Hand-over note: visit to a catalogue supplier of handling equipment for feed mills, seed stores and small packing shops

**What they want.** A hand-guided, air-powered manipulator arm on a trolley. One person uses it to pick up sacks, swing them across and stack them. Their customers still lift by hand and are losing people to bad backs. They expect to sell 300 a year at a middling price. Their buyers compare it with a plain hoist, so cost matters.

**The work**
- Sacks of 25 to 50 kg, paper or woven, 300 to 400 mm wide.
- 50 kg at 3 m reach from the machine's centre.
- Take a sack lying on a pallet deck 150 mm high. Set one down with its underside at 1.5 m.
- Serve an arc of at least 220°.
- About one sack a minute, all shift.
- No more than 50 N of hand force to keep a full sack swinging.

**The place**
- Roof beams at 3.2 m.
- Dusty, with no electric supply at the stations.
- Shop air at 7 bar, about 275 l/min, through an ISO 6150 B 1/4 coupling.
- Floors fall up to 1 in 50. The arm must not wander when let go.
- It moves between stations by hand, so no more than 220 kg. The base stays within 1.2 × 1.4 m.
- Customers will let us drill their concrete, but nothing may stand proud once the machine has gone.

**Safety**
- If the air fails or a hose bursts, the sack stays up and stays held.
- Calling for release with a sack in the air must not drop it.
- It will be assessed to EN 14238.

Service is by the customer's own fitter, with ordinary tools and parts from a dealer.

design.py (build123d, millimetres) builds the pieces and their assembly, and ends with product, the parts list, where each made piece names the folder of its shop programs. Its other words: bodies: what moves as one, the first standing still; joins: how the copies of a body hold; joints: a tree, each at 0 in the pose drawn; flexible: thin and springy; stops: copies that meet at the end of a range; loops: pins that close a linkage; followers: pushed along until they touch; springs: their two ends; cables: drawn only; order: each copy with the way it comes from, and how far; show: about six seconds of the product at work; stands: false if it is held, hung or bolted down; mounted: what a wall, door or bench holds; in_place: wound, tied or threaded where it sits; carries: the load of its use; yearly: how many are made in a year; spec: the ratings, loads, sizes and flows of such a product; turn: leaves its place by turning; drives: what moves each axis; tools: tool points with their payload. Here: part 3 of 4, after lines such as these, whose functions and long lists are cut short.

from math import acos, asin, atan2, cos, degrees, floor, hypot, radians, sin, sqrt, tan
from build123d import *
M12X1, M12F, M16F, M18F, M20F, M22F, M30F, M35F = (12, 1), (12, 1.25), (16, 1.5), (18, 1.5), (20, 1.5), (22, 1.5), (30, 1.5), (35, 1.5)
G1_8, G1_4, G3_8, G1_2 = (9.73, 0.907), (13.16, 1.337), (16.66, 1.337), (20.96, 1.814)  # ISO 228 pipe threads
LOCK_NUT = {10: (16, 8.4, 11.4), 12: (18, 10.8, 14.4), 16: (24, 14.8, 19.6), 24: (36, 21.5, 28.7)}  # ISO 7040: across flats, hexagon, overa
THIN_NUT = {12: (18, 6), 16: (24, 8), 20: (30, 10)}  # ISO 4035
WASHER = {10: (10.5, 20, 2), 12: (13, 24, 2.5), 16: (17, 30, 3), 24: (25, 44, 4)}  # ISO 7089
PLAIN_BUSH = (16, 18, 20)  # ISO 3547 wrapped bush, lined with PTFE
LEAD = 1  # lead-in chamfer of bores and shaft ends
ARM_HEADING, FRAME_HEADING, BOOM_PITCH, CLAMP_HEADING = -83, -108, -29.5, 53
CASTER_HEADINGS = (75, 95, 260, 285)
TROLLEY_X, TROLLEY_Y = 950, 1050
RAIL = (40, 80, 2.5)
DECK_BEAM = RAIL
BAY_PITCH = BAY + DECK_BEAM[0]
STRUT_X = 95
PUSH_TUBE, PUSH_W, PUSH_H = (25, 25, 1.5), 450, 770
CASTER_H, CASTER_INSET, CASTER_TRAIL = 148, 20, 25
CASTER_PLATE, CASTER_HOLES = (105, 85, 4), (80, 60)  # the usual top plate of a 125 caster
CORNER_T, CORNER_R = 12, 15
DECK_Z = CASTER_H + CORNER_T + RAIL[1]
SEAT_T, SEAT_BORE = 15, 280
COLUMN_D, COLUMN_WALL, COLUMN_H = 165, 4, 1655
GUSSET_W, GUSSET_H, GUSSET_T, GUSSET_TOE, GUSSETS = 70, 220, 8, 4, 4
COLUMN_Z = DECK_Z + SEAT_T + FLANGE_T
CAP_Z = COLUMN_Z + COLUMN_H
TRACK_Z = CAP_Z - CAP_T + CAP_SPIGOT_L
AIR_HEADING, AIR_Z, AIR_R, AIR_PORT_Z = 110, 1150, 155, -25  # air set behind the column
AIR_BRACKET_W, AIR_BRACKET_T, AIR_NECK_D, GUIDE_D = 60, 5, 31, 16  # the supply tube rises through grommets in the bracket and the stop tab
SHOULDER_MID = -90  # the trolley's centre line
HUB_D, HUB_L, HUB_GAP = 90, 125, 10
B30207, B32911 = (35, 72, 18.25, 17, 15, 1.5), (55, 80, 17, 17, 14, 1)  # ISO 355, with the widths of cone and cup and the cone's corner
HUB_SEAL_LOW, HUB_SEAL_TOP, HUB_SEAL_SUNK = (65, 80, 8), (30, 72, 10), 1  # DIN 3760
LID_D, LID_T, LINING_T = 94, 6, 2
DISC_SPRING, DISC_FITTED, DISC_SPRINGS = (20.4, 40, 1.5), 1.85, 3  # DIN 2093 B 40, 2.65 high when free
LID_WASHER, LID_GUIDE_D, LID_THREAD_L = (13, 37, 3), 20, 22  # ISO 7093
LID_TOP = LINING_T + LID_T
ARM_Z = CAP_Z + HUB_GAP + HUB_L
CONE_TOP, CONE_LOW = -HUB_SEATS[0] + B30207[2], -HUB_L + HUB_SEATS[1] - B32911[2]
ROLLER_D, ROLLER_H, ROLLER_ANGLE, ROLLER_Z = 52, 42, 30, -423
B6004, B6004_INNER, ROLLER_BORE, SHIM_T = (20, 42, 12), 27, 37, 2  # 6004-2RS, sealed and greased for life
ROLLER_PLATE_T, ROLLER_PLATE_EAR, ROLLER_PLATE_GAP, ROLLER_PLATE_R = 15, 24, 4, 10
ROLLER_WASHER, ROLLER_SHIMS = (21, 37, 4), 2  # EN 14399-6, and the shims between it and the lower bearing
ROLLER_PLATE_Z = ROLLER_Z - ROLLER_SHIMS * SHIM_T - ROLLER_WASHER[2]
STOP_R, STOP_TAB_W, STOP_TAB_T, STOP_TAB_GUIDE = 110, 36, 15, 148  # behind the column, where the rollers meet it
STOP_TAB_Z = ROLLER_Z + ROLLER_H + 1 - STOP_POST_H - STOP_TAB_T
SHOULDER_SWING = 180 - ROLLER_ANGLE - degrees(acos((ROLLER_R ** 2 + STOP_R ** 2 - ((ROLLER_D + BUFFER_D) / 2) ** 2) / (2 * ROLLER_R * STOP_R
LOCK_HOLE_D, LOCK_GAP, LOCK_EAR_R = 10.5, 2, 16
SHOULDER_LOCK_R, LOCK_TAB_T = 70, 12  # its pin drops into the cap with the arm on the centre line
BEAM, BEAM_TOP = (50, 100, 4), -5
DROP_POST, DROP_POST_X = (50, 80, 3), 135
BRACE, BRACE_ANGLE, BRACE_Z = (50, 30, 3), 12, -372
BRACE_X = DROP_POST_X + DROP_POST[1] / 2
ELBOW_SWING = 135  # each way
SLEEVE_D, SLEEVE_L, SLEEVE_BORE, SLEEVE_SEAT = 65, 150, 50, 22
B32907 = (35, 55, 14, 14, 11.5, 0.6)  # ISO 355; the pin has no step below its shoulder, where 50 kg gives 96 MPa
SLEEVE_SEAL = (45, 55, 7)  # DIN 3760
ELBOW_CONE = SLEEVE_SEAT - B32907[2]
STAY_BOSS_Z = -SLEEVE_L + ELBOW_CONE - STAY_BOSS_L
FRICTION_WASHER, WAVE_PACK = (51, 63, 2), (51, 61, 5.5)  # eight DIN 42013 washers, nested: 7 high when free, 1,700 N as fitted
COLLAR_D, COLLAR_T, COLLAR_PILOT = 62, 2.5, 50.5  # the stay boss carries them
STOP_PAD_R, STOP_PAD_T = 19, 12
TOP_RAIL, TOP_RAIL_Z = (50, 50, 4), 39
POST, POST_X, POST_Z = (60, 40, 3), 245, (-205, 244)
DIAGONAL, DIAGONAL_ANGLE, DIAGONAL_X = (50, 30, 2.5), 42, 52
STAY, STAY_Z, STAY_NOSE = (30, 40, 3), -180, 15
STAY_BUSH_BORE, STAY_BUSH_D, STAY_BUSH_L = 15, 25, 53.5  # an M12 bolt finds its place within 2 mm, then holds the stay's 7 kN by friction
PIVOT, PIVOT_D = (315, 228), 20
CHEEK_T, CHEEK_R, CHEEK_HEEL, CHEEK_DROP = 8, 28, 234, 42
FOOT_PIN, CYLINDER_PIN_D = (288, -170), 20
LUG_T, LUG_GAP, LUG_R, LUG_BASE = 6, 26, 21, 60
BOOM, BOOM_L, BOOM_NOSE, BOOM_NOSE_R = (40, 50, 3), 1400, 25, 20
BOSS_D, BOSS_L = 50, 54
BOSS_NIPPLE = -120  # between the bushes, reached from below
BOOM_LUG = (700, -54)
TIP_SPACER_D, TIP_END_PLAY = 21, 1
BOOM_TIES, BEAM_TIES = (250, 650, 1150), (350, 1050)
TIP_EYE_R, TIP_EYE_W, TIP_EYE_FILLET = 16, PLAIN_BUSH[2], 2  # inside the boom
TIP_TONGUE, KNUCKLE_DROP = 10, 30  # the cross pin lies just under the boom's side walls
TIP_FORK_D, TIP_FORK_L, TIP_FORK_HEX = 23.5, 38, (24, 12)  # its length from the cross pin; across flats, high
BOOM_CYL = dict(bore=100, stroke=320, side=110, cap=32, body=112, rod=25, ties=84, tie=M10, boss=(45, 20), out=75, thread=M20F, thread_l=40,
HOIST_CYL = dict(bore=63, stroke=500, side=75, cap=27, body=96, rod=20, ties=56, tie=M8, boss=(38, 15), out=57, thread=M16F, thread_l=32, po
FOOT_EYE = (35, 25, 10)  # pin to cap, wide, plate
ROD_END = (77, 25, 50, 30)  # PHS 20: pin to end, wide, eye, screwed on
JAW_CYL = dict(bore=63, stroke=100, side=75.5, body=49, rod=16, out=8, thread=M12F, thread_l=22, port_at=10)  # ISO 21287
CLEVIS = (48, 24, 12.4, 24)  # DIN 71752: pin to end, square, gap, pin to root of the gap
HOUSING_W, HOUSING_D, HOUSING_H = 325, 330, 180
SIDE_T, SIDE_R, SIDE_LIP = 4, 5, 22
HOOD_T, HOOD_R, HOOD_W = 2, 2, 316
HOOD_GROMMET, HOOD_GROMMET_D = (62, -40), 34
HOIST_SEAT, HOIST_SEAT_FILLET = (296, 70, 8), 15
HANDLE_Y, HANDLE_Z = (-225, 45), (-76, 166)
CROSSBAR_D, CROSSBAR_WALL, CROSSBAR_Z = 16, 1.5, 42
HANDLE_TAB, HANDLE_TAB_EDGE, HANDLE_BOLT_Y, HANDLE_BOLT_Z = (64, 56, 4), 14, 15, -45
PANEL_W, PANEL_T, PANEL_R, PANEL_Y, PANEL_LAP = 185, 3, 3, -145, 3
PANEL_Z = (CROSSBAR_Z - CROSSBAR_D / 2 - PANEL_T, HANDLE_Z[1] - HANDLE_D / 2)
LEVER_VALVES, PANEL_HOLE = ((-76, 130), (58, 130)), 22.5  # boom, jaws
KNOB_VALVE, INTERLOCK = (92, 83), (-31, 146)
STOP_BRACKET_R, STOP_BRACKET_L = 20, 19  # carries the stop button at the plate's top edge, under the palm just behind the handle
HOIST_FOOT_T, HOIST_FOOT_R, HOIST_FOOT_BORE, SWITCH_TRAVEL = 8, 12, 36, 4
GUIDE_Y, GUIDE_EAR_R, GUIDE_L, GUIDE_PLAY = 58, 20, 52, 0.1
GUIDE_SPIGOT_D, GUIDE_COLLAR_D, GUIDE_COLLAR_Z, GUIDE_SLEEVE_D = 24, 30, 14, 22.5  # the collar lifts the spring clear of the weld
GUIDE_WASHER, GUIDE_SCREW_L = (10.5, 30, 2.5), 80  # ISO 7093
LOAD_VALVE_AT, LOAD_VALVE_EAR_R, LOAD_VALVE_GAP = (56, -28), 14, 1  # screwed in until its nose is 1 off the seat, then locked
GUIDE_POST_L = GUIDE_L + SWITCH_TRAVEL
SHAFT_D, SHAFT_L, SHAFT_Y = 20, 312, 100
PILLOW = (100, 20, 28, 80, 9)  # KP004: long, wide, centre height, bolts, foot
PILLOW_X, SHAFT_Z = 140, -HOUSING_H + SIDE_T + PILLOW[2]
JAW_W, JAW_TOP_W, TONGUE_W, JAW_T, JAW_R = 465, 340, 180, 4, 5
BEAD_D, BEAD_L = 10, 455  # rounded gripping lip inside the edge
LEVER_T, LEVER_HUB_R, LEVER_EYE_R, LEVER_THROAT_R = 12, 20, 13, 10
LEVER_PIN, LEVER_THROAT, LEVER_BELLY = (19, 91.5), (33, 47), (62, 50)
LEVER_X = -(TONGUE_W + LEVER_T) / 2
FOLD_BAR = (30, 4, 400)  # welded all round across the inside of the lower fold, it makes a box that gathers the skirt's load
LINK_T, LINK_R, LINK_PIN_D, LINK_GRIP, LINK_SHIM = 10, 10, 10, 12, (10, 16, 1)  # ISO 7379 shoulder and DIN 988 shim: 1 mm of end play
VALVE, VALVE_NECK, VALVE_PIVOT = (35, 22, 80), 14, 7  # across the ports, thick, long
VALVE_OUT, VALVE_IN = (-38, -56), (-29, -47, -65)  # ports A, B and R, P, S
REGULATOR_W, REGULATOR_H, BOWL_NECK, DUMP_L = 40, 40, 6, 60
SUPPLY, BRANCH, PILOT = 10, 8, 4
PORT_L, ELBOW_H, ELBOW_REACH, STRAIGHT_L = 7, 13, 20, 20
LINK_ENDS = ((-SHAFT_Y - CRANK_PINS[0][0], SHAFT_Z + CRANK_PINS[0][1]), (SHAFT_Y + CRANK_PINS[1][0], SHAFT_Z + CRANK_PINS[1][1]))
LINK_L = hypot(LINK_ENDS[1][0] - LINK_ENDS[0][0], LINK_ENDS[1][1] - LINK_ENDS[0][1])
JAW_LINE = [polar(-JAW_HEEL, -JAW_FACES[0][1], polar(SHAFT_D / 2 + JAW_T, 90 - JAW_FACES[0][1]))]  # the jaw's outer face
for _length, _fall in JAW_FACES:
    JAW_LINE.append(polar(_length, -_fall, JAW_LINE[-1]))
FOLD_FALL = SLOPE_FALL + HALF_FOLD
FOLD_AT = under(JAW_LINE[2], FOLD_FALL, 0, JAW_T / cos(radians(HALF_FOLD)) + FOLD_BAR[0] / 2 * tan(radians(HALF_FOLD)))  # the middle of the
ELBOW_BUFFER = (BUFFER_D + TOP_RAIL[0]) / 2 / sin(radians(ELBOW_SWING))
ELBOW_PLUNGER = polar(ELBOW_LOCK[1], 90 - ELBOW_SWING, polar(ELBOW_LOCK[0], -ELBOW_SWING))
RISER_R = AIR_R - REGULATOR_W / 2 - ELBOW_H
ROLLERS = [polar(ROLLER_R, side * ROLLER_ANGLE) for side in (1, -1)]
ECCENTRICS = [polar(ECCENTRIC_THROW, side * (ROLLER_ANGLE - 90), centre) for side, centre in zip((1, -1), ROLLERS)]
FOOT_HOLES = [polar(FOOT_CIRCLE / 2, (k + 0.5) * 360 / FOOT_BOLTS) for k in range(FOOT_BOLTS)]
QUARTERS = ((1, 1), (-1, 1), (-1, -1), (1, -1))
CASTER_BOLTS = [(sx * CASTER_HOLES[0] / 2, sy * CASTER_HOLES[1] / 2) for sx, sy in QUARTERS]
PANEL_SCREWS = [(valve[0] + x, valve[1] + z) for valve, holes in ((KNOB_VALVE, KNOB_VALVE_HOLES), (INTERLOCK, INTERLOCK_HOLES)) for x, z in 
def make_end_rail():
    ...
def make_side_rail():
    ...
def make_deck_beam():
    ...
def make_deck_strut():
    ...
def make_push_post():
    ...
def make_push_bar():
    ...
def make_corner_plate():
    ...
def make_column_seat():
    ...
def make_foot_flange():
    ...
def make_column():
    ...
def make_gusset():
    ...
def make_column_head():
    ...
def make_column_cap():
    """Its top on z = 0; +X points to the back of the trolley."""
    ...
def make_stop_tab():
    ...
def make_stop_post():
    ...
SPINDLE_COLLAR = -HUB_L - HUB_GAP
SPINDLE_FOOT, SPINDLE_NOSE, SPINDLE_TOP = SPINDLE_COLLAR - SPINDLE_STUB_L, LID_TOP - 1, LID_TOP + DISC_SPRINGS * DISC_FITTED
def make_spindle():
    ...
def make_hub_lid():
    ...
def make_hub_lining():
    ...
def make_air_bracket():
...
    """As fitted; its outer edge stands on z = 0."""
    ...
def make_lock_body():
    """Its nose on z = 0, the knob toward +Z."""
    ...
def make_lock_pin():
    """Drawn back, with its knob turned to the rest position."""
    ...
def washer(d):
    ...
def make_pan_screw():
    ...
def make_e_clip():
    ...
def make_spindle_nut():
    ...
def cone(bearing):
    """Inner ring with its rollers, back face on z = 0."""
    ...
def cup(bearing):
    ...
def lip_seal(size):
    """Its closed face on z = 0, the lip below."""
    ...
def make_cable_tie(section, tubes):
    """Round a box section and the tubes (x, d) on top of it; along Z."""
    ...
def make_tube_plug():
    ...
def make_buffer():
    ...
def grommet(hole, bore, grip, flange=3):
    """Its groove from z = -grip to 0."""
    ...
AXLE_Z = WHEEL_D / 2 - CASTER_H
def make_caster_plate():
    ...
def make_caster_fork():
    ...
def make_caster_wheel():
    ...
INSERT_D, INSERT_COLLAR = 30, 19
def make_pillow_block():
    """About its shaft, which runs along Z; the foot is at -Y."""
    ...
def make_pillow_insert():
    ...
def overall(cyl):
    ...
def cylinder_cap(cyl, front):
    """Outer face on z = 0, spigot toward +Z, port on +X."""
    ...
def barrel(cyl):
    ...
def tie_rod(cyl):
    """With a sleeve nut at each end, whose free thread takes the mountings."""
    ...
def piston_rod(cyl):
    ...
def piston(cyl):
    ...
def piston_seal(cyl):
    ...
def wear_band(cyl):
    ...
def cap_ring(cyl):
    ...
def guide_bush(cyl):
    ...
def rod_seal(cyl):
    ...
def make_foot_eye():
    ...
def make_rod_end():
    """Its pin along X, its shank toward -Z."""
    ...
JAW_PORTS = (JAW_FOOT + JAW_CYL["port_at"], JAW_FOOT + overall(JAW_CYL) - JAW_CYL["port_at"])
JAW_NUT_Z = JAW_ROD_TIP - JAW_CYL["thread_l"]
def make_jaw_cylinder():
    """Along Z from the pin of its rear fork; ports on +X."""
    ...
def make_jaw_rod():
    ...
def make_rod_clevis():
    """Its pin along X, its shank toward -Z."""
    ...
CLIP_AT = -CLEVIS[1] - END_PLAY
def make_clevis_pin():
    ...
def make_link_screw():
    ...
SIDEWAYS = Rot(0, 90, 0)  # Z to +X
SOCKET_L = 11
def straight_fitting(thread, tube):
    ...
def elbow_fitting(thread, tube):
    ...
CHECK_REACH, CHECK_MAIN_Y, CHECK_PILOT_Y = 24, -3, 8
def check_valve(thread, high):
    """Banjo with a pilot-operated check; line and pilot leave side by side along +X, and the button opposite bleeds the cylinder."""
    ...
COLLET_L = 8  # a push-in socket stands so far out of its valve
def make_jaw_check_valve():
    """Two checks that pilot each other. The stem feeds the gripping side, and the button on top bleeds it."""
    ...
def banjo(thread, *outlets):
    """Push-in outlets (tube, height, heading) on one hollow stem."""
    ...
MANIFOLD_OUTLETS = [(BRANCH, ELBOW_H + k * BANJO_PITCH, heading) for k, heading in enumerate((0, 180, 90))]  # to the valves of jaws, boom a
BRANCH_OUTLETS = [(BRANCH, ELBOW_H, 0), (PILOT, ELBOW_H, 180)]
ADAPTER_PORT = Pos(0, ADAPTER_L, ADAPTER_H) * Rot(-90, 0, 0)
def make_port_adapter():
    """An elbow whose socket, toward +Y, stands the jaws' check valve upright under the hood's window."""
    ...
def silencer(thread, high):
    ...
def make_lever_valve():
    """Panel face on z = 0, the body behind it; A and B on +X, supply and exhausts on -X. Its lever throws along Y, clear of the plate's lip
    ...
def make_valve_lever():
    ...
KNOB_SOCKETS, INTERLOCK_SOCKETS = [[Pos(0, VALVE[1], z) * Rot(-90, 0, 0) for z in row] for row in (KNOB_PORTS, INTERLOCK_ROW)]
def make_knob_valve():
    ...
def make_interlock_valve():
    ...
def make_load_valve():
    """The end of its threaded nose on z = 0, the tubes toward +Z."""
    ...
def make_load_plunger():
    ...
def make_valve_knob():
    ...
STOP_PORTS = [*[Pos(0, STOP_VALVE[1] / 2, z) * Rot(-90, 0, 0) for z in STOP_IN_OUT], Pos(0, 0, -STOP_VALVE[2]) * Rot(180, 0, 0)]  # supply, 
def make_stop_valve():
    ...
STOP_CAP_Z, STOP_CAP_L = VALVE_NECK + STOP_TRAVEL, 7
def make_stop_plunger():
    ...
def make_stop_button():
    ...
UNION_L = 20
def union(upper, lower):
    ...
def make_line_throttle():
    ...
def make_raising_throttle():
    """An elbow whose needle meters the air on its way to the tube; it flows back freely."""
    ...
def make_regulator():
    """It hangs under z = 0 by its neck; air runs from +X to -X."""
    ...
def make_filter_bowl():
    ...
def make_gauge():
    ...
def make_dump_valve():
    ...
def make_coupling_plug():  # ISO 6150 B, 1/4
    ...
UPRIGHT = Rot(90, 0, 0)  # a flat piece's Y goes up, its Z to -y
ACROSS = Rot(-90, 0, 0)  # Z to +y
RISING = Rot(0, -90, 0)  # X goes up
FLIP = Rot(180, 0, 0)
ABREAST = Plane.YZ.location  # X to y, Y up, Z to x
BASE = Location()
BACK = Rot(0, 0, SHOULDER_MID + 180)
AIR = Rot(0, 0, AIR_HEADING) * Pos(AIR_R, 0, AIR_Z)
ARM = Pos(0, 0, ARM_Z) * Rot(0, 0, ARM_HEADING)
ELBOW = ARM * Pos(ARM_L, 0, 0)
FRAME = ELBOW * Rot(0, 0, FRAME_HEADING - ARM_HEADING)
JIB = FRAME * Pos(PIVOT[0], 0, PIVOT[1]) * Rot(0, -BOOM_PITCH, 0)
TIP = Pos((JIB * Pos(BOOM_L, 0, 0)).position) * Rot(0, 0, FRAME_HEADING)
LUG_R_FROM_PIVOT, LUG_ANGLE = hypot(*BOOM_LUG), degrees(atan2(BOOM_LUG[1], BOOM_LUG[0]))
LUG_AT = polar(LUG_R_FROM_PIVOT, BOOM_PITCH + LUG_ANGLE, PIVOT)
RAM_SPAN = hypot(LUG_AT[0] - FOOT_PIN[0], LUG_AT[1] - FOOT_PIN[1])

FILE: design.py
RAM_SHUT = FOOT_EYE[0] + overall(BOOM_CYL) + BOOM_CYL["out"] + ROD_END[0] - ROD_END[3]
RAM_OUT = RAM_SPAN - RAM_SHUT
RAM = FRAME * Pos(FOOT_PIN[0], 0, FOOT_PIN[1]) * Rot(0, 90 - degrees(atan2(LUG_AT[1] - FOOT_PIN[1], LUG_AT[0] - FOOT_PIN[0])), 0) * Rot(0, 0, -90) * Pos(0, 0, FOOT_EYE[0])
RAM_ROD = RAM * Pos(0, 0, RAM_OUT)

KNUCKLE = TIP * Pos(0, 0, -KNUCKLE_DROP)
HOIST_SHUT = overall(HOIST_CYL) + HOIST_CYL["out"] - HOIST_CYL["thread_l"] + THIN_NUT[16][1] + TIP_FORK_L
HOIST = Pos(KNUCKLE.position) * Rot(0, 0, CLAMP_HEADING) * Pos(0, 0, -HOIST_SHUT)
SEAT = HOIST * Pos(0, 0, -HOIST_FOOT_T)
CLAMP = SEAT * Pos(0, 0, HOUSING_H)
FRONT_JAW, REAR_JAW = CLAMP * Pos(0, -SHAFT_Y, SHAFT_Z) * Rot(0, 0, 180), CLAMP * Pos(0, SHAFT_Y, SHAFT_Z)
GRIP = CLAMP * Pos(LEVER_X, SHAFT_Y + LEVER_PIN[0], SHAFT_Z + LEVER_PIN[1]) * UPRIGHT
GRIP_SPAN = 2 * (SHAFT_Y + LEVER_PIN[0])
PANEL = CLAMP * Pos(0, PANEL_Y + PANEL_T, 0)


def boom_pitch(span):
    """The boom's angle when its cylinder's pins are span apart."""
    dx, dz = FOOT_PIN[0] - PIVOT[0], FOOT_PIN[1] - PIVOT[1]
    base = hypot(dx, dz)
    return degrees(atan2(dz, dx) + acos((base ** 2 + LUG_R_FROM_PIVOT ** 2 - span ** 2) / (2 * base * LUG_R_FROM_PIVOT))) - LUG_ANGLE


CORNERS = [Pos(sx * (TROLLEY_X / 2 - CASTER_INSET), sy * (TROLLEY_Y / 2 - CASTER_INSET), CASTER_H) for sx, sy in QUARTERS]
CORNER_TURNS = [Rot(90 - 90 * sy, 90 - 90 * sx, 0) for sx, sy in QUARTERS]  # the ears point inward
FORKS = [corner * Rot(0, 0, heading) for corner, heading in zip(CORNERS, CASTER_HEADINGS)]
WHEELS = [fork * Pos(CASTER_TRAIL, 0, AXLE_Z) * UPRIGHT for fork in FORKS]
CASTER_SEATS = [corner * Pos(*hole, -CASTER_PLATE[2]) * FLIP for corner in CORNERS for hole in CASTER_BOLTS]
FOOT_SEATS = [Pos(*hole, COLUMN_Z) for hole in FOOT_HOLES]
HUB_BEARINGS = [ARM * Pos(0, 0, CONE_TOP), ARM * Pos(0, 0, CONE_LOW) * FLIP]
SLEEVE_ENDS = [ELBOW, ELBOW * Pos(0, 0, -SLEEVE_L) * FLIP]
SLEEVE_SEALS = [ELBOW * Pos(0, 0, -SLEEVE_SEAL[2]) * FLIP, SLEEVE_ENDS[1]]  # the upper lip faces out, and lets air and spent grease go
ROLLER_FEET = [ARM * Pos(*centre, ROLLER_Z) for centre in ROLLERS]
ROLLER_BEARINGS = [foot * Pos(0, 0, z) for foot in ROLLER_FEET for z in (0, ROLLER_H - B6004[2])]
STOP_TAB = BACK * Pos(0, 0, ARM_Z + STOP_TAB_Z)
BUFFER_FEET = [STOP_TAB * Pos(STOP_R, 0, STOP_TAB_T), ELBOW * Pos(-ELBOW_BUFFER, 0, BEAM_TOP + STOP_PAD_T)]
LOCK_TAB = ARM * Rot(0, 0, 180) * Pos(0, 0, LEAD - HUB_L)
LOCKS = [ARM * Pos(-SHOULDER_LOCK_R, 0, SPINDLE_COLLAR + LOCK_GAP), ELBOW * Pos(*ELBOW_PLUNGER, TOP_RAIL_Z - TOP_RAIL[1] / 2 - LOCK_GAP) * FLIP]
LOCK_NUTS = [LOCK_TAB * Pos(SHOULDER_LOCK_R, 0, LOCK_TAB_T), ELBOW * Pos(*ELBOW_PLUNGER, BEAM_TOP) * FLIP]
SPINDLE = Pos(0, 0, ARM_Z)
DISCS = [SPINDLE * Pos(0, 0, LID_TOP + (k + k % 2) * DISC_FITTED) * Rot(180 * (k % 2), 0, 0) for k in range(DISC_SPRINGS)]
NIPPLES = [ELBOW * Pos(SLEEVE_D / 2, 0, -SLEEVE_L / 2) * SIDEWAYS, JIB * UPRIGHT * Rot(0, 0, BOSS_NIPPLE) * Pos(BOSS_D / 2, 0, 0) * SIDEWAYS]
ECCENTRIC_SEATS = [ARM * Pos(*centre, ROLLER_PLATE_Z - ROLLER_PLATE_T) * Rot(0, 0, side * (ROLLER_ANGLE + 90)) * FLIP for side, centre in zip((1, -1), ECCENTRICS)]
COLLAR = FRAME * Pos(0, 0, STAY_BOSS_Z + COLLAR_Z + COLLAR_T)
STAY_BOLT = FRAME * Pos(POST_X, POST[0] / 2, STAY_Z) * ACROSS
PIVOT_PIN = JIB * Pos(0, -POST[0] / 2 - CHEEK_T, 0) * UPRIGHT
CYLINDER_PINS = [place * Pos(0, LUG_GAP / 2 + LUG_T, 0) * ACROSS for place in (FRAME * Pos(FOOT_PIN[0], 0, FOOT_PIN[1]), JIB * Pos(BOOM_LUG[0], 0, BOOM_LUG[1]))]
TIP_PIN = JIB * Pos(BOOM_L, -BOOM[0] / 2, 0) * UPRIGHT
PIN_ENDS = [*[pin * Pos(0, 0, -LUG_GAP - 2 * LUG_T) * FLIP for pin in CYLINDER_PINS], PIVOT_PIN * Pos(0, 0, -POST[0] - 2 * CHEEK_T) * FLIP]
M12_ENDS = [STAY_BOLT * Pos(0, 0, -POST[0]) * FLIP, TIP_PIN * Pos(0, 0, -BOOM[0]) * FLIP]
ELBOW_END = FRAME * Pos(0, 0, STAY_BOSS_Z) * FLIP
EYE_SCREWS = [RAM * place * Pos(0, 0, -FOOT_EYE[2]) * FLIP for place in GridLocations(BOOM_CYL["ties"], BOOM_CYL["ties"], 2, 2)]
SIDES = [CLAMP * Rot(0, 0, turn) * Pos(-HOUSING_W / 2, 0, 0) * ABREAST for turn in (0, 180)]
PILLOWS = [CLAMP * Pos(0, y, SHAFT_Z) * Rot(0, 0, turn) * Pos(-PILLOW_X, 0, 0) * ABREAST for y in (-SHAFT_Y, SHAFT_Y) for turn in (0, 180)]

PILLOW_SCREWS = [pillow * Pos(end * PILLOW[3] / 2, PILLOW[4] - PILLOW[2], 0) * ACROSS for pillow in PILLOWS for end in (-1, 1)]
BEAD_AT = Pos(0, JAW_LINE[3][0] - JAW_T - BEAD_D / 2, JAW_LINE[3][1] + BEAD_D / 2) * SIDEWAYS
LINK_X = TONGUE_W / 2 - LINK_GRIP
LINK_SCREWS = [CLAMP * Pos(LINK_X, *end) * Rot(0, -90, 0) for end in LINK_ENDS]
CLEVIS_PINS = [place * Pos(CLEVIS[1] / 2, 0, 0) * SIDEWAYS for place in (GRIP, GRIP * Pos(0, 0, GRIP_SPAN), KNUCKLE * ACROSS)]
FOLD_BAR_AT = Pos(0, *FOLD_AT) * Rot(-FOLD_FALL, 0, 0) * Pos(0, 0, -FOLD_BAR[1] / 2)
GUIDE_FEET = [SEAT * Pos(*guide) for guide in GUIDES]
PLAIN_BUSHES = [*[foot * Pos(0, 0, z) for foot in GUIDE_FEET for z in (0, GUIDE_L - PLAIN_BUSH[2])], TIP * UPRIGHT * Pos(0, 0, -TIP_EYE_W / 2)]
LOAD_SENSOR = SEAT * Pos(*LOAD_VALVE_AT, LOAD_VALVE_GAP)
HANDLE_SEATS = [side * Pos(end * HANDLE_BOLT_Y, HANDLE_BOLT_Z, 0) for side in SIDES for end in (-1, 1)]
WELD_NUTS = [*[seat * Pos(0, 0, SIDE_T + HOOD_T) for seat in HANDLE_SEATS], *[screw * Pos(0, 0, -PILLOW[4] - SIDE_T) * FLIP for screw in PILLOW_SCREWS]]
VALVES = [PANEL * Pos(x, 0, z) * UPRIGHT * Rot(0, 0, 90) for x, z in LEVER_VALVES]
HOIST_VALVE = PANEL * Pos(KNOB_VALVE[0], 0, KNOB_VALVE[1]) * SIDEWAYS
INTERLOCK_VALVE = PANEL * Pos(INTERLOCK[0], 0, INTERLOCK[1])
STOP = PANEL * Pos(0, STOP_BRACKET_L, PANEL_Z[1] - PANEL_R - 2 * PANEL_T)
PANEL_NUTS = [valve * Pos(0, 0, PANEL_T) for valve in (*VALVES, STOP)]


def cap_ends(place, cyl):
    return [place, place * Pos(0, 0, overall(cyl)) * FLIP]


def port(place, cyl, front, turn=0):
    return place * Pos(cyl["side"] / 2, 0, overall(cyl) - cyl["cap"] / 2 if front else cyl["cap"] / 2) * SIDEWAYS * Rot(0, 0, turn)


def valve_port(valve, side, z, turn=0):
    return valve * Pos(side * VALVE[0] / 2, 0, z) * Rot(0, side * 90, 0) * Rot(0, 0, turn)


def jaw_port(z, turn):
    return GRIP * Pos(JAW_CYL["side"] / 2, 0, z) * SIDEWAYS * Rot(0, 0, turn)


HOIST_PORTS, INTERLOCK_PORTS = [HOIST_VALVE * socket for socket in KNOB_SOCKETS], [INTERLOCK_VALVE * socket for socket in INTERLOCK_SOCKETS]
ELBOWS = [valve_port(VALVES[0], -1, VALVE_IN[1], -110), valve_port(VALVES[1], 1, VALVE_OUT[1], -80),
          valve_port(VALVES[1], 1, VALVE_OUT[0], 55), HOIST_PORTS[3], jaw_port(JAW_PORTS[1], 0)]
STRAIGHTS = [HOIST_PORTS[0], STOP * STOP_PORTS[0], INTERLOCK_PORTS[1], INTERLOCK_PORTS[3]]
PILOT_FITTINGS = [HOIST_PORTS[1], INTERLOCK_PORTS[0], INTERLOCK_PORTS[4], valve_port(VALVES[0], -1, VALVE_IN[2])]
RAISING_THROTTLE, PILOT_ELBOW = valve_port(VALVES[0], 1, VALVE_OUT[0], -50), valve_port(VALVES[0], 1, VALVE_OUT[1], -15)
MANIFOLD, PILOT_BRANCH = STOP * STOP_PORTS[1], valve_port(VALVES[1], -1, VALVE_IN[1], 90)
SILENCERS = [valve_port(VALVES[0], -1, VALVE_IN[0]), HOIST_PORTS[2], STOP * STOP_PORTS[2]]
JAW_THROTTLES = [*[valve_port(VALVES[1], -1, z) for z in VALVE_IN[::2]], INTERLOCK_PORTS[2]]
BOOM_CHECK, BOOM_VENT = port(RAM, BOOM_CYL, False, 180), port(RAM, BOOM_CYL, True)
HOIST_CHECK, HOIST_VENT = port(HOIST, HOIST_CYL, True), port(HOIST, HOIST_CYL, False)
JAW_ADAPTER = jaw_port(JAW_PORTS[0], 0)
JAW_CHECK = JAW_ADAPTER * ADAPTER_PORT * Rot(0, 0, -90)
REGULATOR_OUT, REGULATOR_IN = [AIR * Pos(side * REGULATOR_W / 2, 0, AIR_PORT_Z) * Rot(0, side * 90, 0) for side in (-1, 1)]
GAUGE = AIR * Pos(0, REGULATOR_W / 2, AIR_PORT_Z) * ACROSS
COLUMN_GROMMET, TAB_GROMMET = AIR * Pos(RISER_R - AIR_R, 0, AIR_BRACKET_T), STOP_TAB * Pos(STOP_TAB_GUIDE, 0, STOP_TAB_T)
UNION = FRAME * Pos(158, 0, 306) * Rot(0, 100, 0)
REDUCER = CLAMP * Pos(60, 8, 262)
LINE_THROTTLE = HOIST_CHECK * Pos(CHECK_REACH + 2 * UNION_L, CHECK_MAIN_Y, ELBOW_H) * Rot(0, -90, 0)
BOOM_TUBES, BEAM_TUBES = ((9, SUPPLY), (-0.5, BRANCH), (-9, PILOT)), ((-8, SUPPLY),)

if __name__ == "__main__":
    end_rail, side_rail, deck_beam, deck_strut, push_post = make_end_rail(), make_side_rail(), make_deck_beam(), make_deck_strut(), make_push_post()
    corner_plate, caster_plate, caster_fork, caster_wheel = make_corner_plate(), make_caster_plate(), make_caster_fork(), make_caster_wheel()
    caster_bolt, foot_bolt, handle_bolt = hex_bolt(10, 16), hex_bolt(16, 35), hex_bolt(8, 20)
    washer_10, washer_12, washer_16 = washer(10), washer(12), washer(16)
    nut_12, nut_16, lock_nut = nut(12, *LOCK_NUT[12]), nut(16, *LOCK_NUT[16]), nut(16, *THIN_NUT[16])
    gusset, roller, roller_axle, roller_spacer = make_gusset(), make_roller(), make_roller_axle(), make_roller_spacer()
    sleeve_cone, sleeve_cup, sleeve_seal, disc_spring, nipple = cone(B32907), cup(B32907), lip_seal(SLEEVE_SEAL), make_disc_spring(), make_nipple()
    inner_ring, outer_ring, shim = ring(B6004[0], B6004_INNER, 0, B6004[2]), ring(B6004_INNER + 0.1, B6004[1], 0, B6004[2]), ring(B6004[0], 28, -SHIM_T, 0)
    stop_post, buffer, eccentric_nut, lock_body, lock_pin = make_stop_post(), make_buffer(), make_eccentric_nut(), make_lock_body(), make_lock_pin()
    roller_washer, jaw_throttle = ring(*ROLLER_WASHER[:2], 0, ROLLER_WASHER[2]), silencer(G1_8, 14)
    pivot_cheek, post_lug, boom_lug, boom_bush, cylinder_pin, tip_spacer = make_pivot_cheek(), make_post_lug(), make_boom_lug(), make_boom_bush(), make_cylinder_pin(), make_tip_spacer()
    ram_tie, ram_ring, hoist_tie, hoist_ring = tie_rod(BOOM_CYL), cap_ring(BOOM_CYL), tie_rod(HOIST_CYL), cap_ring(HOIST_CYL)
    eye_screw, pillow_screw = cap_screw(10, 20, 16, 8), cap_screw(8, 20, 13, 6)
    hoist_screw, guide_screw, guide_nut, guide_washer = sunk_screw(8, 20, 5), sunk_screw(10, GUIDE_SCREW_L, 6), nut(10, *LOCK_NUT[10]), ring(*GUIDE_WASHER[:2], 0, GUIDE_WASHER[2])
    guide_sleeve, guide_post, load_spring, plain_bush, fold_bar = make_guide_sleeve(), make_guide_post(), make_load_spring(), ring(*PLAIN_BUSH[:2], 0, PLAIN_BUSH[2]), make_fold_bar()
    set_screw = keyed_screw([*shank(5, 6), (0, 0)], 2.5, 2.5)
    side_plate, jaw, jaw_shaft, jaw_bead, jaw_lever, handle_tab = make_side_plate(), make_jaw(), make_jaw_shaft(), make_jaw_bead(), make_jaw_lever(), make_handle_tab()
    pillow_block, pillow_insert, link_screw, clevis_pin, e_clip = make_pillow_block(), make_pillow_insert(), make_link_screw(), make_clevis_pin(), make_e_clip()
    weld_nut, panel_nut, pan_screw, lever_valve, valve_lever = make_weld_nut(), nut(22, 26, 5), make_pan_screw(), make_lever_valve(), make_valve_lever()
    elbow, straight, valve_silencer = elbow_fitting(G1_8, BRANCH), straight_fitting(G1_8, BRANCH), silencer(G1_8, 7)
    pilot_fitting, link_shim = straight_fitting(G1_8, PILOT), ring(*LINK_SHIM[:2], 0, LINK_SHIM[2])
    boom_tie, beam_tie, tube_plug = make_cable_tie(BOOM, BOOM_TUBES), make_cable_tie(BEAM, BEAM_TUBES), make_tube_plug()
    rail_z, beam_z, push_y = DECK_Z - RAIL[1] / 2, DECK_Z - DECK_BEAM[1] / 2, (TROLLEY_Y - RAIL[0]) / 2
    arm_beam_z = BEAM_TOP - BEAM[1] / 2

    assembly = Compound(children=[
        *[Rot(0, 0, turn) * Pos(0, -push_y, rail_z) * end_rail for turn in (0, 180)],  # End rail
        *[Rot(0, 0, turn) * Pos(0, (RAIL[0] - TROLLEY_X) / 2, rail_z) * side_rail for turn in (90, 270)],  # Side rail
        *[Pos(0, k * BAY_PITCH, beam_z) * deck_beam for k in (-1, 0, 1)],  # Deck beam
        *[Pos(side * STRUT_X, (k - 1.5) * BAY_PITCH, beam_z) * Rot(0, 0, 90) * deck_strut for k in range(4) for side in (-1, 1)],  # Deck strut
        Pos(0, 0, DECK_Z) * make_column_seat(),  # Column seat-1
        *[corner * Pos(0, 0, CORNER_T / 2) * turn * corner_plate for corner, turn in zip(CORNERS, CORNER_TURNS)],  # Corner plate
        *[Pos(side * PUSH_W / 2, push_y, DECK_Z) * Rot(0, 0, side * 90) * RISING * push_post for side in (-1, 1)],  # Push post
        Pos(0, push_y, DECK_Z + PUSH_H - PUSH_TUBE[0] / 2) * ACROSS * make_push_bar(),  # Push bar-1
        *[corner * caster_plate for corner in CORNERS],  # Caster plate
        *[fork * caster_fork for fork in FORKS],  # Caster fork
        *[wheel * caster_wheel for wheel in WHEELS],  # Caster wheel
        *[seat * washer_10 for seat in CASTER_SEATS],  # Caster washer
        *[seat * Pos(0, 0, WASHER[10][2]) * caster_bolt for seat in CASTER_SEATS],  # Caster bolt
        Pos(0, 0, DECK_Z + SEAT_T) * make_foot_flange(),  # Foot flange-1
        Pos(0, 0, COLUMN_Z) * make_column(),  # Column-1
        *[Rot(0, 0, k * 360 / GUSSETS) * Pos(COLUMN_D / 2, GUSSET_T / 2, COLUMN_Z) * UPRIGHT * gusset for k in range(GUSSETS)],  # Gusset
        Pos(0, 0, TRACK_Z) * make_column_head(),  # Column head-1
        BACK * Pos(0, 0, CAP_Z) * make_column_cap(),  # Column cap-1
        STOP_TAB * make_stop_tab(),  # Stop tab-1
        SPINDLE * make_spindle(),  # Spindle-1
        AIR * Pos(-AIR_R, 0, 0) * make_air_bracket(),  # Air bracket-1
        *[seat * washer_16 for seat in FOOT_SEATS],  # Foot washer
        *[seat * Pos(0, 0, WASHER[16][2]) * foot_bolt for seat in FOOT_SEATS],  # Foot bolt
        AIR * make_regulator(),  # Filter regulator-1
        AIR * Pos(0, 0, -REGULATOR_H) * make_filter_bowl(),  # Filter bowl-1
        AIR * Pos(0, 0, AIR_BRACKET_T) * nut(M30F[0], 36, 7),  # Regulator nut-1
        GAUGE * make_gauge(),  # Gauge-1
        REGULATOR_IN * Rot(0, 0, 180) * make_dump_valve(),  # Dump valve-1
        REGULATOR_IN * Pos(0, 0, DUMP_L) * make_coupling_plug(),  # Coupling plug-1
        REGULATOR_OUT * elbow_fitting(G1_4, SUPPLY),  # Supply fitting-1
        COLUMN_GROMMET * grommet(GUIDE_D, SUPPLY + 0.5, AIR_BRACKET_T, 1.2),  # Column grommet-1
        TAB_GROMMET * grommet(GUIDE_D, SUPPLY + 0.5, STOP_TAB_T, 1.2),  # Tab grommet-1
        *[foot * stop_post for foot in BUFFER_FEET],  # Stop post
        *[foot * buffer for foot in BUFFER_FEET],  # Buffer
        ARM * make_hub(),  # Hub-1
        ARM * Pos(0, 0, arm_beam_z) * make_beam(),  # Beam-1
        ARM * Pos(DROP_POST_X, 0, ROLLER_PLATE_Z) * RISING * make_drop_post(),  # Drop post-1
        ARM * Pos(BRACE_X, 0, BRACE_Z) * Rot(0, -BRACE_ANGLE, 0) * make_brace(),  # Brace-1
        ARM * Pos(0, 0, ROLLER_PLATE_Z - ROLLER_PLATE_T) * make_roller_plate(),  # Roller plate-1
        LOCK_TAB * make_lock_tab(),  # Lock tab-1
        ELBOW * Pos(0, 0, BEAM_TOP) * make_stop_pad(),  # Stop pad-1
        *[place * lock_body for place in LOCKS],  # Lock body
        *[place * lock_pin for place in LOCKS],  # Lock pin
        *[place * lock_nut for place in LOCK_NUTS],  # Lock nut
        *[place * nipple for place in NIPPLES],  # Grease nipple
        ELBOW * make_elbow_sleeve(),  # Elbow sleeve-1
        HUB_BEARINGS[0] * cup(B30207),  # Upper shoulder cup-1
        HUB_BEARINGS[0] * cone(B30207),  # Upper shoulder cone-1
        HUB_BEARINGS[1] * cup(B32911),  # Lower shoulder cup-1
        HUB_BEARINGS[1] * cone(B32911),  # Lower shoulder cone-1
        ARM * Pos(0, 0, -HUB_L) * FLIP * lip_seal(HUB_SEAL_LOW),  # Lower hub seal-1
        ARM * Pos(0, 0, -HUB_SEAL_SUNK) * lip_seal(HUB_SEAL_TOP),  # Upper hub seal-1
        ARM * Pos(0, 0, CONE_TOP) * make_spindle_nut(),  # Spindle nut-1
        SPINDLE * make_hub_lining(),  # Hub lining-1
        SPINDLE * Pos(0, 0, LINING_T) * make_hub_lid(),  # Hub lid-1
        *[place * disc_spring for place in DISCS],  # Disc spring
        SPINDLE * Pos(0, 0, SPINDLE_TOP) * ring(*LID_WASHER[:2], 0, LID_WASHER[2]),  # Lid washer-1
        SPINDLE * Pos(0, 0, SPINDLE_TOP + LID_WASHER[2]) * hex_bolt(12, 20),  # Lid screw-1
        *[foot * Pos(0, 0, ROLLER_H) * roller for foot in ROLLER_FEET],  # Roller
        *[place * outer_ring for place in ROLLER_BEARINGS],  # Roller outer ring
        *[place * inner_ring for place in ROLLER_BEARINGS],  # Roller inner ring
        *[foot * Pos(0, 0, B6004[2]) * roller_spacer for foot in ROLLER_FEET],  # Roller spacer
        *[foot * Pos(0, 0, -k * SHIM_T) * shim for k in range(ROLLER_SHIMS) for foot in ROLLER_FEET],  # Roller shim
        *[foot * Pos(0, 0, ROLLER_H + SHIM_T) * roller_axle for foot in ROLLER_FEET],  # Roller axle
        *[foot * Pos(0, 0, ROLLER_PLATE_Z - ROLLER_Z) * roller_washer for foot in ROLLER_FEET],  # Roller washer
        *[seat * eccentric_nut for seat in ECCENTRIC_SEATS],  # Eccentric nut
        *[end * Pos(0, 0, -ELBOW_CONE) * sleeve_cup for end in SLEEVE_ENDS],  # Elbow cup
        *[end * Pos(0, 0, -ELBOW_CONE) * sleeve_cone for end in SLEEVE_ENDS],  # Elbow cone
        *[place * sleeve_seal for place in SLEEVE_SEALS],  # Elbow seal
        ELBOW * Pos(0, 0, SLEEVE_SEAT - SLEEVE_L) * make_cone_spacer(),  # Cone spacer-1
        COLLAR * Pos(0, 0, WAVE_PACK[2]) * make_friction_washer(),  # Friction washer-1
        COLLAR * ring(*WAVE_PACK[:2], 0, WAVE_PACK[2]),  # Wave washer pack-1
        FRAME * make_elbow_pin(),  # Elbow pin-1
        FRAME * Pos(0, 0, TOP_RAIL_Z) * make_top_rail(),  # Top rail-1
        FRAME * Pos(POST_X, 0, POST_Z[0]) * RISING * make_post(),  # Post-1
        FRAME * Pos(POST_X, 0, POST_Z[1]) * make_post_cap(),  # Post cap-1
        FRAME * Pos(DIAGONAL_X, 0, TOP_RAIL_Z + TOP_RAIL[1] / 2) * Rot(0, -DIAGONAL_ANGLE, 0) * make_diagonal(),  # Diagonal-1
        *[FRAME * Pos(PIVOT[0], y, PIVOT[1]) * UPRIGHT * pivot_cheek for y in (POST[0] / 2 + CHEEK_T, -POST[0] / 2)],  # Pivot cheek
        *[FRAME * Pos(FOOT_PIN[0], y, FOOT_PIN[1]) * UPRIGHT * post_lug for y in (LUG_GAP / 2 + LUG_T, -LUG_GAP / 2)],  # Post lug
        FRAME * Pos(0, 0, STAY_Z) * make_stay(),  # Stay-1
        FRAME * Pos(0, 0, STAY_BOSS_Z) * make_stay_boss(),  # Stay boss-1
        FRAME * Pos(POST_X, STAY_BUSH_L / 2, STAY_Z) * UPRIGHT * make_stay_bush(),  # Stay bush-1
        STAY_BOLT * hex_bolt(12, 80),  # Stay bolt-1
        ELBOW_END * washer(24),  # Large washer-1
        ELBOW_END * Pos(0, 0, WASHER[24][2]) * nut(24, *LOCK_NUT[24]),  # Large nut-1
        JIB * make_boom(),  # Boom-1
        JIB * Pos(0, BOSS_L / 2, 0) * UPRIGHT * make_boom_boss(),  # Boom boss-1
        *[JIB * turn * Pos(0, 0, BOSS_L / 2) * boom_bush for turn in (ACROSS, UPRIGHT)],  # Boom bush
        *[JIB * Pos(BOOM_LUG[0], y, BOOM_LUG[1]) * UPRIGHT * Rot(0, 0, -90) * boom_lug for y in (LUG_GAP / 2 + LUG_T, -LUG_GAP / 2)],  # Boom lug
        JIB * Pos(0, POST[0] / 2, 0) * UPRIGHT * make_pivot_sleeve(),  # Pivot sleeve-1
        PIVOT_PIN * make_pivot_pin(),  # Pivot pin-1
        *[place * cylinder_pin for place in CYLINDER_PINS],  # Cylinder pin
        TIP_PIN * make_tip_pin(),  # Tip pin-1
        *[JIB * Pos(BOOM_L, 0, 0) * turn * Pos(0, 0, TIP_EYE_W / 2 + TIP_END_PLAY / 4) * tip_spacer for turn in (ACROSS, UPRIGHT)],  # Tip spacer
        *[end * washer_16 for end in PIN_ENDS],  # Pin washer
        *[end * Pos(0, 0, WASHER[16][2]) * nut_16 for end in PIN_ENDS],  # Pin nut
        *[end * washer_12 for end in M12_ENDS],  # Small washer
        *[end * Pos(0, 0, WASHER[12][2]) * nut_12 for end in M12_ENDS],  # Small nut
        RAM * cylinder_cap(BOOM_CYL, False),  # Boom cylinder rear cap-1
        cap_ends(RAM, BOOM_CYL)[1] * cylinder_cap(BOOM_CYL, True),  # Boom cylinder front cap-1
        RAM * barrel(BOOM_CYL),  # Boom cylinder barrel-1
        *[RAM * place * ram_tie for place in GridLocations(BOOM_CYL["ties"], BOOM_CYL["ties"], 2, 2)],  # Boom cylinder tie rod
        *[end * ram_ring for end in cap_ends(RAM, BOOM_CYL)],  # Boom cylinder cap ring
        cap_ends(RAM, BOOM_CYL)[1] * guide_bush(BOOM_CYL),  # Boom cylinder guide-1
        cap_ends(RAM, BOOM_CYL)[1] * rod_seal(BOOM_CYL),  # Boom cylinder rod seal-1
        RAM_ROD * piston_rod(BOOM_CYL),  # Boom cylinder rod-1
        RAM_ROD * piston(BOOM_CYL),  # Boom cylinder piston-1
        RAM_ROD * piston_seal(BOOM_CYL),  # Boom cylinder piston seal-1
        RAM_ROD * wear_band(BOOM_CYL),  # Boom cylinder wear band-1
        RAM * make_foot_eye(),  # Foot eye-1
        *[place * eye_screw for place in EYE_SCREWS],  # Foot eye screw
        RAM * Pos(0, 0, RAM_SPAN - FOOT_EYE[0]) * make_rod_end(),  # Rod end-1
        RAM * Pos(0, 0, RAM_SPAN - FOOT_EYE[0] - ROD_END[0] - THIN_NUT[20][1]) * nut(20, *THIN_NUT[20]),  # Rod end nut-1
        BOOM_CHECK * check_valve(G1_2, 36),  # Boom check valve-1
        BOOM_VENT * silencer(G1_2, 22),  # Boom vent throttle-1
        TIP * UPRIGHT * make_tip_eye(),  # Tip eye-1
        KNUCKLE * Rot(0, 0, 90) * make_tip_fork(),  # Tip fork-1
        KNUCKLE * Pos(0, 0, -TIP_FORK_L - THIN_NUT[16][1]) * lock_nut,  # Tip eye nut-1
        HOIST * cylinder_cap(HOIST_CYL, False),  # Hoist rear cap-1
        cap_ends(HOIST, HOIST_CYL)[1] * cylinder_cap(HOIST_CYL, True),  # Hoist front cap-1
        HOIST * barrel(HOIST_CYL),  # Hoist barrel-1
        *[HOIST * Pos(*centre) * hoist_tie for centre in HOIST_BOLTS],  # Hoist tie rod
        *[end * hoist_ring for end in cap_ends(HOIST, HOIST_CYL)],  # Hoist cap ring
        cap_ends(HOIST, HOIST_CYL)[1] * guide_bush(HOIST_CYL),  # Hoist guide-1
        cap_ends(HOIST, HOIST_CYL)[1] * rod_seal(HOIST_CYL),  # Hoist rod seal-1
        HOIST * piston_rod(HOIST_CYL),  # Hoist rod-1
        HOIST * piston(HOIST_CYL),  # Hoist piston-1
        HOIST * piston_seal(HOIST_CYL),  # Hoist piston seal-1
        HOIST * wear_band(HOIST_CYL),  # Hoist wear band-1
        HOIST_CHECK * check_valve(G3_8, 30),  # Hoist check valve-1
        HOIST_VENT * silencer(G3_8, 18),  # Hoist vent throttle-1
        *[side * side_plate for side in SIDES],  # Side plate
        SEAT * make_hoist_seat(),  # Hoist seat-1
        SEAT * make_hoist_foot(),  # Hoist foot-1
        *[SEAT * Pos(*centre) * FLIP * hoist_screw for centre in HOIST_BOLTS],  # Hoist screw
        *[foot * guide_sleeve for foot in GUIDE_FEET],  # Guide sleeve
        *[place * plain_bush for place in PLAIN_BUSHES],  # Plain bush
        *[foot * guide_post for foot in GUIDE_FEET],  # Guide post
        *[foot * Pos(0, 0, GUIDE_COLLAR_Z) * load_spring for foot in GUIDE_FEET],  # Load spring

        *[foot * Pos(0, 0, -HOIST_SEAT[2]) * FLIP * guide_screw for foot in GUIDE_FEET],  # Guide screw
        *[foot * Pos(0, 0, GUIDE_POST_L) * guide_washer for foot in GUIDE_FEET],  # Guide washer
        *[foot * Pos(0, 0, GUIDE_POST_L + GUIDE_WASHER[2]) * guide_nut for foot in GUIDE_FEET],  # Guide nut
        LOAD_SENSOR * make_load_valve(),  # Load valve-1
        LOAD_SENSOR * make_load_plunger(),  # Load valve plunger-1
        SEAT * Pos(*LOAD_VALVE_AT, HOIST_FOOT_T) * nut(12, *THIN_NUT[12]),  # Load valve nut-1
        CLAMP * make_hood(),  # Hood-1
        *[place * weld_nut for place in WELD_NUTS],  # Weld nut
        CLAMP * Pos(*HOOD_GROMMET) * grommet(HOOD_GROMMET_D, HOOD_GROMMET_D - 5, HOOD_T),  # Hood grommet-1
        *[place * jaw for place in (FRONT_JAW, REAR_JAW)],  # Jaw
        *[place * SIDEWAYS * jaw_shaft for place in (FRONT_JAW, REAR_JAW)],  # Jaw shaft
        *[place * BEAD_AT * jaw_bead for place in (FRONT_JAW, REAR_JAW)],  # Jaw bead
        *[place * FOLD_BAR_AT * fold_bar for place in (FRONT_JAW, REAR_JAW)],  # Fold bar
        *[place * Pos(side * LEVER_X - LEVER_T / 2, 0, 0) * ABREAST * jaw_lever for place, side in ((FRONT_JAW, -1), (REAR_JAW, 1))],  # Jaw lever
        FRONT_JAW * Pos(LEVER_X - LEVER_T / 2, 0, 0) * ABREAST * make_front_crank(),  # Front crank-1
        REAR_JAW * Pos(-LEVER_X - LEVER_T / 2, 0, 0) * ABREAST * make_rear_crank(),  # Rear crank-1
        CLAMP * Pos(LINK_X + (LINK_GRIP - LINK_SHIM[2] - LINK_T) / 2, *LINK_ENDS[0]) * ABREAST * Rot(0, 0, degrees(asin((LINK_ENDS[1][1] - LINK_ENDS[0][1]) / LINK_L))) * make_cross_link(),  # Cross link-1
        *[place * link_screw for place in LINK_SCREWS],  # Link screw
        *[place * Pos(0, 0, -LINK_GRIP) * link_shim for place in LINK_SCREWS],  # Link shim
        *[place * pillow_block for place in PILLOWS],  # Pillow block
        *[place * pillow_insert for place in PILLOWS],  # Pillow insert
        *[place * Pos(0, JOURNAL_R + 6, INSERT_COLLAR - 5) * ACROSS * set_screw for place in PILLOWS],  # Insert screw
        *[place * pillow_screw for place in PILLOW_SCREWS],  # Pillow screw
        GRIP * make_jaw_cylinder(),  # Jaw cylinder-1
        GRIP * make_jaw_rod(),  # Jaw cylinder rod-1
        GRIP * Pos(0, 0, JAW_NUT_Z) * nut(12, *THIN_NUT[12]),  # Clevis nut-1
        GRIP * Pos(0, 0, GRIP_SPAN) * make_rod_clevis(),  # Rod clevis-1
        *[place * clevis_pin for place in CLEVIS_PINS],  # Clevis pin
        *[place * Pos(0, 0, CLIP_AT - 1.125) * Rot(0, 0, -90) * e_clip for place in CLEVIS_PINS],  # Clevis clip
        JAW_ADAPTER * make_port_adapter(),  # Port adapter-1
        JAW_CHECK * make_jaw_check_valve(),  # Jaw check valve-1
        *[place * jaw_throttle for place in JAW_THROTTLES],  # Jaw throttle
        CLAMP * make_handle_loop(),  # Handle loop-1
        *[CLAMP * Pos(*end) * ACROSS * tube_plug for end in (HANDLE_PATH[0], HANDLE_PATH[-1])],  # Handle plug
        CLAMP * Pos(0, HANDLE_Y[0], CROSSBAR_Z) * make_crossbar(),  # Crossbar-1
        *[side * Pos(0, HANDLE_BOLT_Z, -HANDLE_TAB[2]) * handle_tab for side in SIDES],  # Handle tab
        *[seat * Pos(0, 0, -HANDLE_TAB[2]) * FLIP * handle_bolt for seat in HANDLE_SEATS],  # Handle bolt
        CLAMP * make_control_plate(),  # Control plate-1
        STOP * make_stop_bracket(),  # Stop bracket-1
        *[place * lever_valve for place in VALVES[:1]],  # Boom valve
        *[place * lever_valve for place in VALVES[1:]],  # Jaw valve
        VALVES[0] * Pos(0, 0, VALVE_PIVOT) * valve_lever,  # Boom valve lever-1
        VALVES[1] * Pos(0, 0, VALVE_PIVOT) * valve_lever,  # Jaw valve lever-1
        HOIST_VALVE * make_knob_valve(),  # Hoist valve-1
        HOIST_VALVE * Pos(0, VALVE[1] / 2, 0) * make_valve_knob(),  # Hoist valve knob-1
        INTERLOCK_VALVE * make_interlock_valve(),  # Interlock valve-1
        MANIFOLD * banjo(G1_8, *MANIFOLD_OUTLETS),  # Manifold-1
        *[CLAMP * Pos(x, PANEL_Y, z) * UPRIGHT * pan_screw for x, z in PANEL_SCREWS],  # Panel screw
        STOP * make_stop_valve(),  # Stop valve-1
        STOP * make_stop_plunger(),  # Stop plunger-1
        STOP * Pos(0, 0, STOP_CAP_Z) * make_stop_button(),  # Stop button-1
        *[place * panel_nut for place in PANEL_NUTS],  # Panel nut
        *[place * elbow for place in ELBOWS],  # Elbow fitting
        *[place * straight for place in STRAIGHTS],  # Straight fitting
        *[place * pilot_fitting for place in PILOT_FITTINGS],  # Pilot fitting
        PILOT_ELBOW * elbow_fitting(G1_8, PILOT),  # Pilot elbow-1
        *[place * valve_silencer for place in SILENCERS],  # Silencer
        UNION * union(SUPPLY, SUPPLY),  # Tube union-1
        REDUCER * union(SUPPLY, BRANCH),  # Tube reducer-1
        PILOT_BRANCH * banjo(G1_8, *BRANCH_OUTLETS),  # Pilot branch-1
        LINE_THROTTLE * make_line_throttle(),  # Line throttle-1
        RAISING_THROTTLE * make_raising_throttle(),  # Raising throttle-1
        *[JIB * Pos(x, 0, 0) * ABREAST * boom_tie for x in BOOM_TIES],  # Boom tie
        *[ARM * Pos(x, 0, arm_beam_z) * ABREAST * beam_tie for x in BEAM_TIES],  # Beam tie
    ])


# ---------------------------------------------------------------- the product
def at(place, *point):
    return list((place * Pos(*(point or (0, 0, 0)))).position)


def way(place, *direction):
    return list(((place * Pos(*direction)).position - place.position).normalized())


def copies(*names):
    """("Gusset", 4) gives Gusset-1 to Gusset-4, "Hub" gives Hub-1, and "Hub-1" stays."""
    listed = [(name, 1) if isinstance(name, str) else name for name in names]
    return [name if name[-1].isdigit() or name[0] == "@" else f"{name}-{k + 1}" for name, count in listed for k in range(count)]


def thread(size, z0, z1, place=BASE, male=False):
    return {"male": male, "d": size[0], "pitch": size[1], "from": at(place, 0, 0, z0), "to": at(place, 0, 0, z1)}


def stub(size):
    return [thread(size, 0, -PORT_L, male=True)]


def sockets(size, places, depth=PORT_L + 2):
    return [thread(size, 0, -depth, place) for place in places]


def made(finish, *names, material="mild steel S235", **more):
    return {name: {"folder": name.lower().replace(" ", "_"), "material": material, "finish": finish, **more} for name in names}


def bought(what, finish, material, grams, threads=()):
    return {"bought": what, "finish": finish, "material": material, "grams": grams, **({"threads": list(threads)} if threads else {})}


def cylinder_pieces(name, cyl, grams):
    what = f"SC series tie-rod air cylinder {cyl['bore']} x {cyl['stroke']}, cushioned, 10 bar"
    port_thread = sockets(cyl["port"], [Pos(cyl["side"] / 2, 0, cyl["cap"] / 2) * SIDEWAYS], PORT_L + 4)
    length, tip = overall(cyl), overall(cyl) + cyl["out"]
    parts = {"rear cap": (CAP_BLACK, "aluminium A380", port_thread), "front cap": (CAP_BLACK, "aluminium A380", port_thread), "barrel": ("aluminium", "aluminium 6063-T6", ()),
             "tie rod": (ZINC, "steel C45", [thread(cyl["tie"], 0, 15), thread(cyl["tie"], length, length - 15)]), "cap ring": (RUBBER, "rubber NBR", ()),
             "guide": ("bronze", "sintered bronze", ()), "rod seal": (RUBBER, "rubber NBR", ()),
             "rod": ("chrome", "steel C45", [thread(cyl["thread"], tip, tip - cyl["thread_l"], male=True)]), "piston": ("aluminium", "aluminium A380", ()),
             "piston seal": (RUBBER, "rubber NBR", ()), "wear band": ("white plastic", "acetal (POM)", ())}
    return {f"{name} {part}": bought(what, finish, material, weight, threads) for (part, (finish, material, threads)), weight in zip(parts.items(), grams)}


def cylinder_body(name):
    return copies(f"{name} barrel", f"{name} rear cap", f"{name} front cap", (f"{name} tie rod", 4), (f"{name} cap ring", 2), f"{name} guide", f"{name} rod seal")


def cylinder_rod(name):
    return copies(f"{name} rod", f"{name} piston", f"{name} piston seal", f"{name} wear band")


def joined(how, first, *others):
    return [[copies(first)[0], other, how] for other in copies(*others)]


def hinge(name, on, moves, place, axis=(0, 0, 1), **more):
    return {"name": name, "type": "hinge", "on": on, "moves": moves, "at": at(place), "axis": way(place, *axis), **more}


def slide(name, on, moves, place, axis, travel, **more):
    return {**hinge(name, on, moves, place, axis, range=travel, **more), "type": "slide"}


def put(names, travel=100, place=BASE, side=(0, 0, 1)):
    return {"put": copies(*names) if isinstance(names, list) else copies(names), "from": way(place, *side), "travel": travel}


def each(name, places, travel=60, side=(0, 0, 1)):
    return [put(f"{name}-{k + 1}", travel, place, side) for k, place in enumerate(places)]


def bring(name, *moves):
    """Several straight moves (place, direction, distance), from its place outward."""
    return {"put": copies(name), "path": [[distance * v for v in way(place, *direction)] for place, direction, distance in moves]}


def group(name, *steps):
    return {"group": name, "steps": list(steps)}


def via(body, place, point, direction):
    return [body, at(place, *point), way(place, *direction)]


def leaves(body, place, mouth, direction=(0, 0, 1)):
    """A tube's first two points: the bottom and the mouth of a push-in socket."""
    return [via(body, place, [m - depth * d for m, d in zip(mouth, direction)], direction) for depth in (SOCKET_L, 0)]


def enters(body, place, mouth, direction=(0, 0, 1)):
    return [[body, point, [-v for v in out]] for _, point, out in reversed(leaves(body, place, mouth, direction))]


def tube(d, colour, *runs):
    return {"d": d, "finish": colour, "through": [point for run in runs for point in run]}


def through(body, place, *points):
    return [via(body, place, point, direction) for point, direction in points]


def in_clamp(*points):
    return through("clamp", CLAMP, *points)


def through_hood(dx, dy, direction=(0, 0, -1)):
    return in_clamp(((HOOD_GROMMET[0] + dx, HOOD_GROMMET[1] + dy, 0), direction))


def along_boom(line, back=False):
    y, d = line
    return [via("boom", JIB, (x, y, (BOOM[1] + d) / 2 + 0.2), (-1 if back else 1, 0, 0)) for x in BOOM_TIES[::-1 if back else 1]]


def boom_line(line, end):
    """Round the back of the hoist with slack for its stroke, over the tip, along the boom, and over the pivot to its cylinder. Pilots run beside the blue tube."""
    aside = line[0] - BOOM_TUBES[1][0]
    head, pivot = [[(tuple(Vector(point) + Vector(direction).cross(Vector(Z)).normalized() * aside), direction) for point, direction in loop] for loop in (HEAD_LOOP, PIVOT_LOOP)]
    return in_clamp(*head) + through("boom", JIB, ((BOOM_END, line[0], 32), (-1, 0, 0.1))) + along_boom(line, back=True) + through("boom", JIB, *pivot) + end


def outlet(port, mouth):
    """Place, mouth and direction of one of a banjo's sockets."""
    _, z, heading = mouth
    return port * Rot(0, 0, heading), (ELBOW_REACH, 0, z), X


def pose(ram, hoist, shoulder, elbow, jaws, loaded=False):
    """The clamp hangs plumb, so the tip's eye turns back as far as the boom rises."""
    rise = boom_pitch(RAM_SPAN + ram) - BOOM_PITCH
    rolled = {f"roller {k}": round(shoulder * COLUMN_D / ROLLER_D, 1) for k in (1, 2)}
    return {"boom ram": ram, "tip": round(-rise, 2), "hoist.slide": hoist, "load switch": SWITCH_TRAVEL if loaded else 0, "shoulder": shoulder, "elbow": elbow, "jaw ram": jaws, **rolled}


X, Y, Z, BACK_X, BACK_Y, BELOW = (1, 0, 0), (0, 1, 0), (0, 0, 1), (-1, 0, 0), (0, -1, 0), (0, 0, -1)
RED, DARK_RED, BLACK, CAP_BLACK = "#d0161f paint", "#96101e paint", "#1a1718 paint", "#202226 paint"
ZINC, RUBBER, FITTING, ORANGE, BLUE = "zinc steel", "black rubber", "black plastic", "#f0714a plastic", "#24358f plastic"
S355, C45 = "structural steel S355", "steel C45"
ELBOW_MOUTH, STRAIGHT_MOUTH, COLLET_MOUTH = (ELBOW_REACH, 0, ELBOW_H), (0, 0, STRAIGHT_L), (0, 0, COLLET_L)
CHECK_MOUTH, PILOT_MOUTH = (CHECK_REACH, CHECK_MAIN_Y, ELBOW_H), (CHECK_REACH, CHECK_PILOT_Y, ELBOW_H)
HEAD_LOOP = [((-48, -10, 161), Y), ((-12, 52, 168), (1, 0.2, 0.2)), ((50, 58, 225), (0.4, 0.1, 1)), ((88, 72, 385), (0.1, 0.5, 1)), ((90, 170, 502), (0, 1, 0.7)),
             ((50, 236, 528), (-1, 0, -0.2)), ((-12, 200, 472), (-0.7, -0.8, -0.5)), ((-58, 80, 422), (-0.3, -1, -0.2)), ((-78, -20, 442), (0.3, -0.3, 1))]
PIVOT_LOOP = [((20, -4, 43), (-1, 0, 0.15)), ((-90, -10, 64), (-1, -0.2, 0.3)), ((-140, -50, 94), (0, -1, 0.4)), ((-60, -92, 112), (1, -0.1, -0.05)), ((88, -92, 59), (1, 0.05, -0.6)),
              ((204, -82, -58), (0.55, 0.08, -1)), ((254, -70, -215), (0.1, 0.03, -1))]
BOOM_RANGE = [round(boom_pitch(RAM_SHUT + out) - BOOM_PITCH, 2) for out in (0, BOOM_CYL["stroke"])]
SHOULDER_RANGE = [SHOULDER_MID + side * SHOULDER_SWING - ARM_HEADING for side in (-1, 1)]
ELBOW_RANGE = [side * ELBOW_SWING - FRAME_HEADING + ARM_HEADING for side in (-1, 1)]
CASTER = "swivel caster 125 x 40, nylon wheel, plate 105 x 85, 400 kg"
LEVER_VALVE_THREADS = [thread(M22F, VALVE_NECK, 0, male=True), *sockets(G1_8, [valve_port(BASE, side, z) for side, ports in ((1, VALVE_OUT), (-1, VALVE_IN)) for z in ports])]
BOOM_VALVE, JAW_VALVE = "hand lever valve 5/3 G1/8, spring centred, exhaust centre, 10 bar", "hand lever valve 5/3 G1/8, exhaust centre, detent one way, spring return the other, 10 bar"
KNOB, STOP_NAME = "rotary hand valve 4/3 G1/8, spring centred, exhaust centre, 10 bar", "mushroom stop valve 3/2 G1/8, latching, 10 bar"
JAW_CYLINDER = "ISO 21287 compact air cylinder 63 x 100, 10 bar, with a rear fork to order for a 12 pin"
REGULATOR, LOAD_VALVE_NAME = "filter regulator G1/4, 5 micron, 0.5 to 8.5 bar, self-relieving", "plunger valve 3/2, normally closed, M12x1 nose, tubes 4, 10 bar"
LOCK_NAME, PILLOW_NAME = "GN 717 indexing plunger 10, M16x1.5, with rest position", "pillow block bearing KP004"
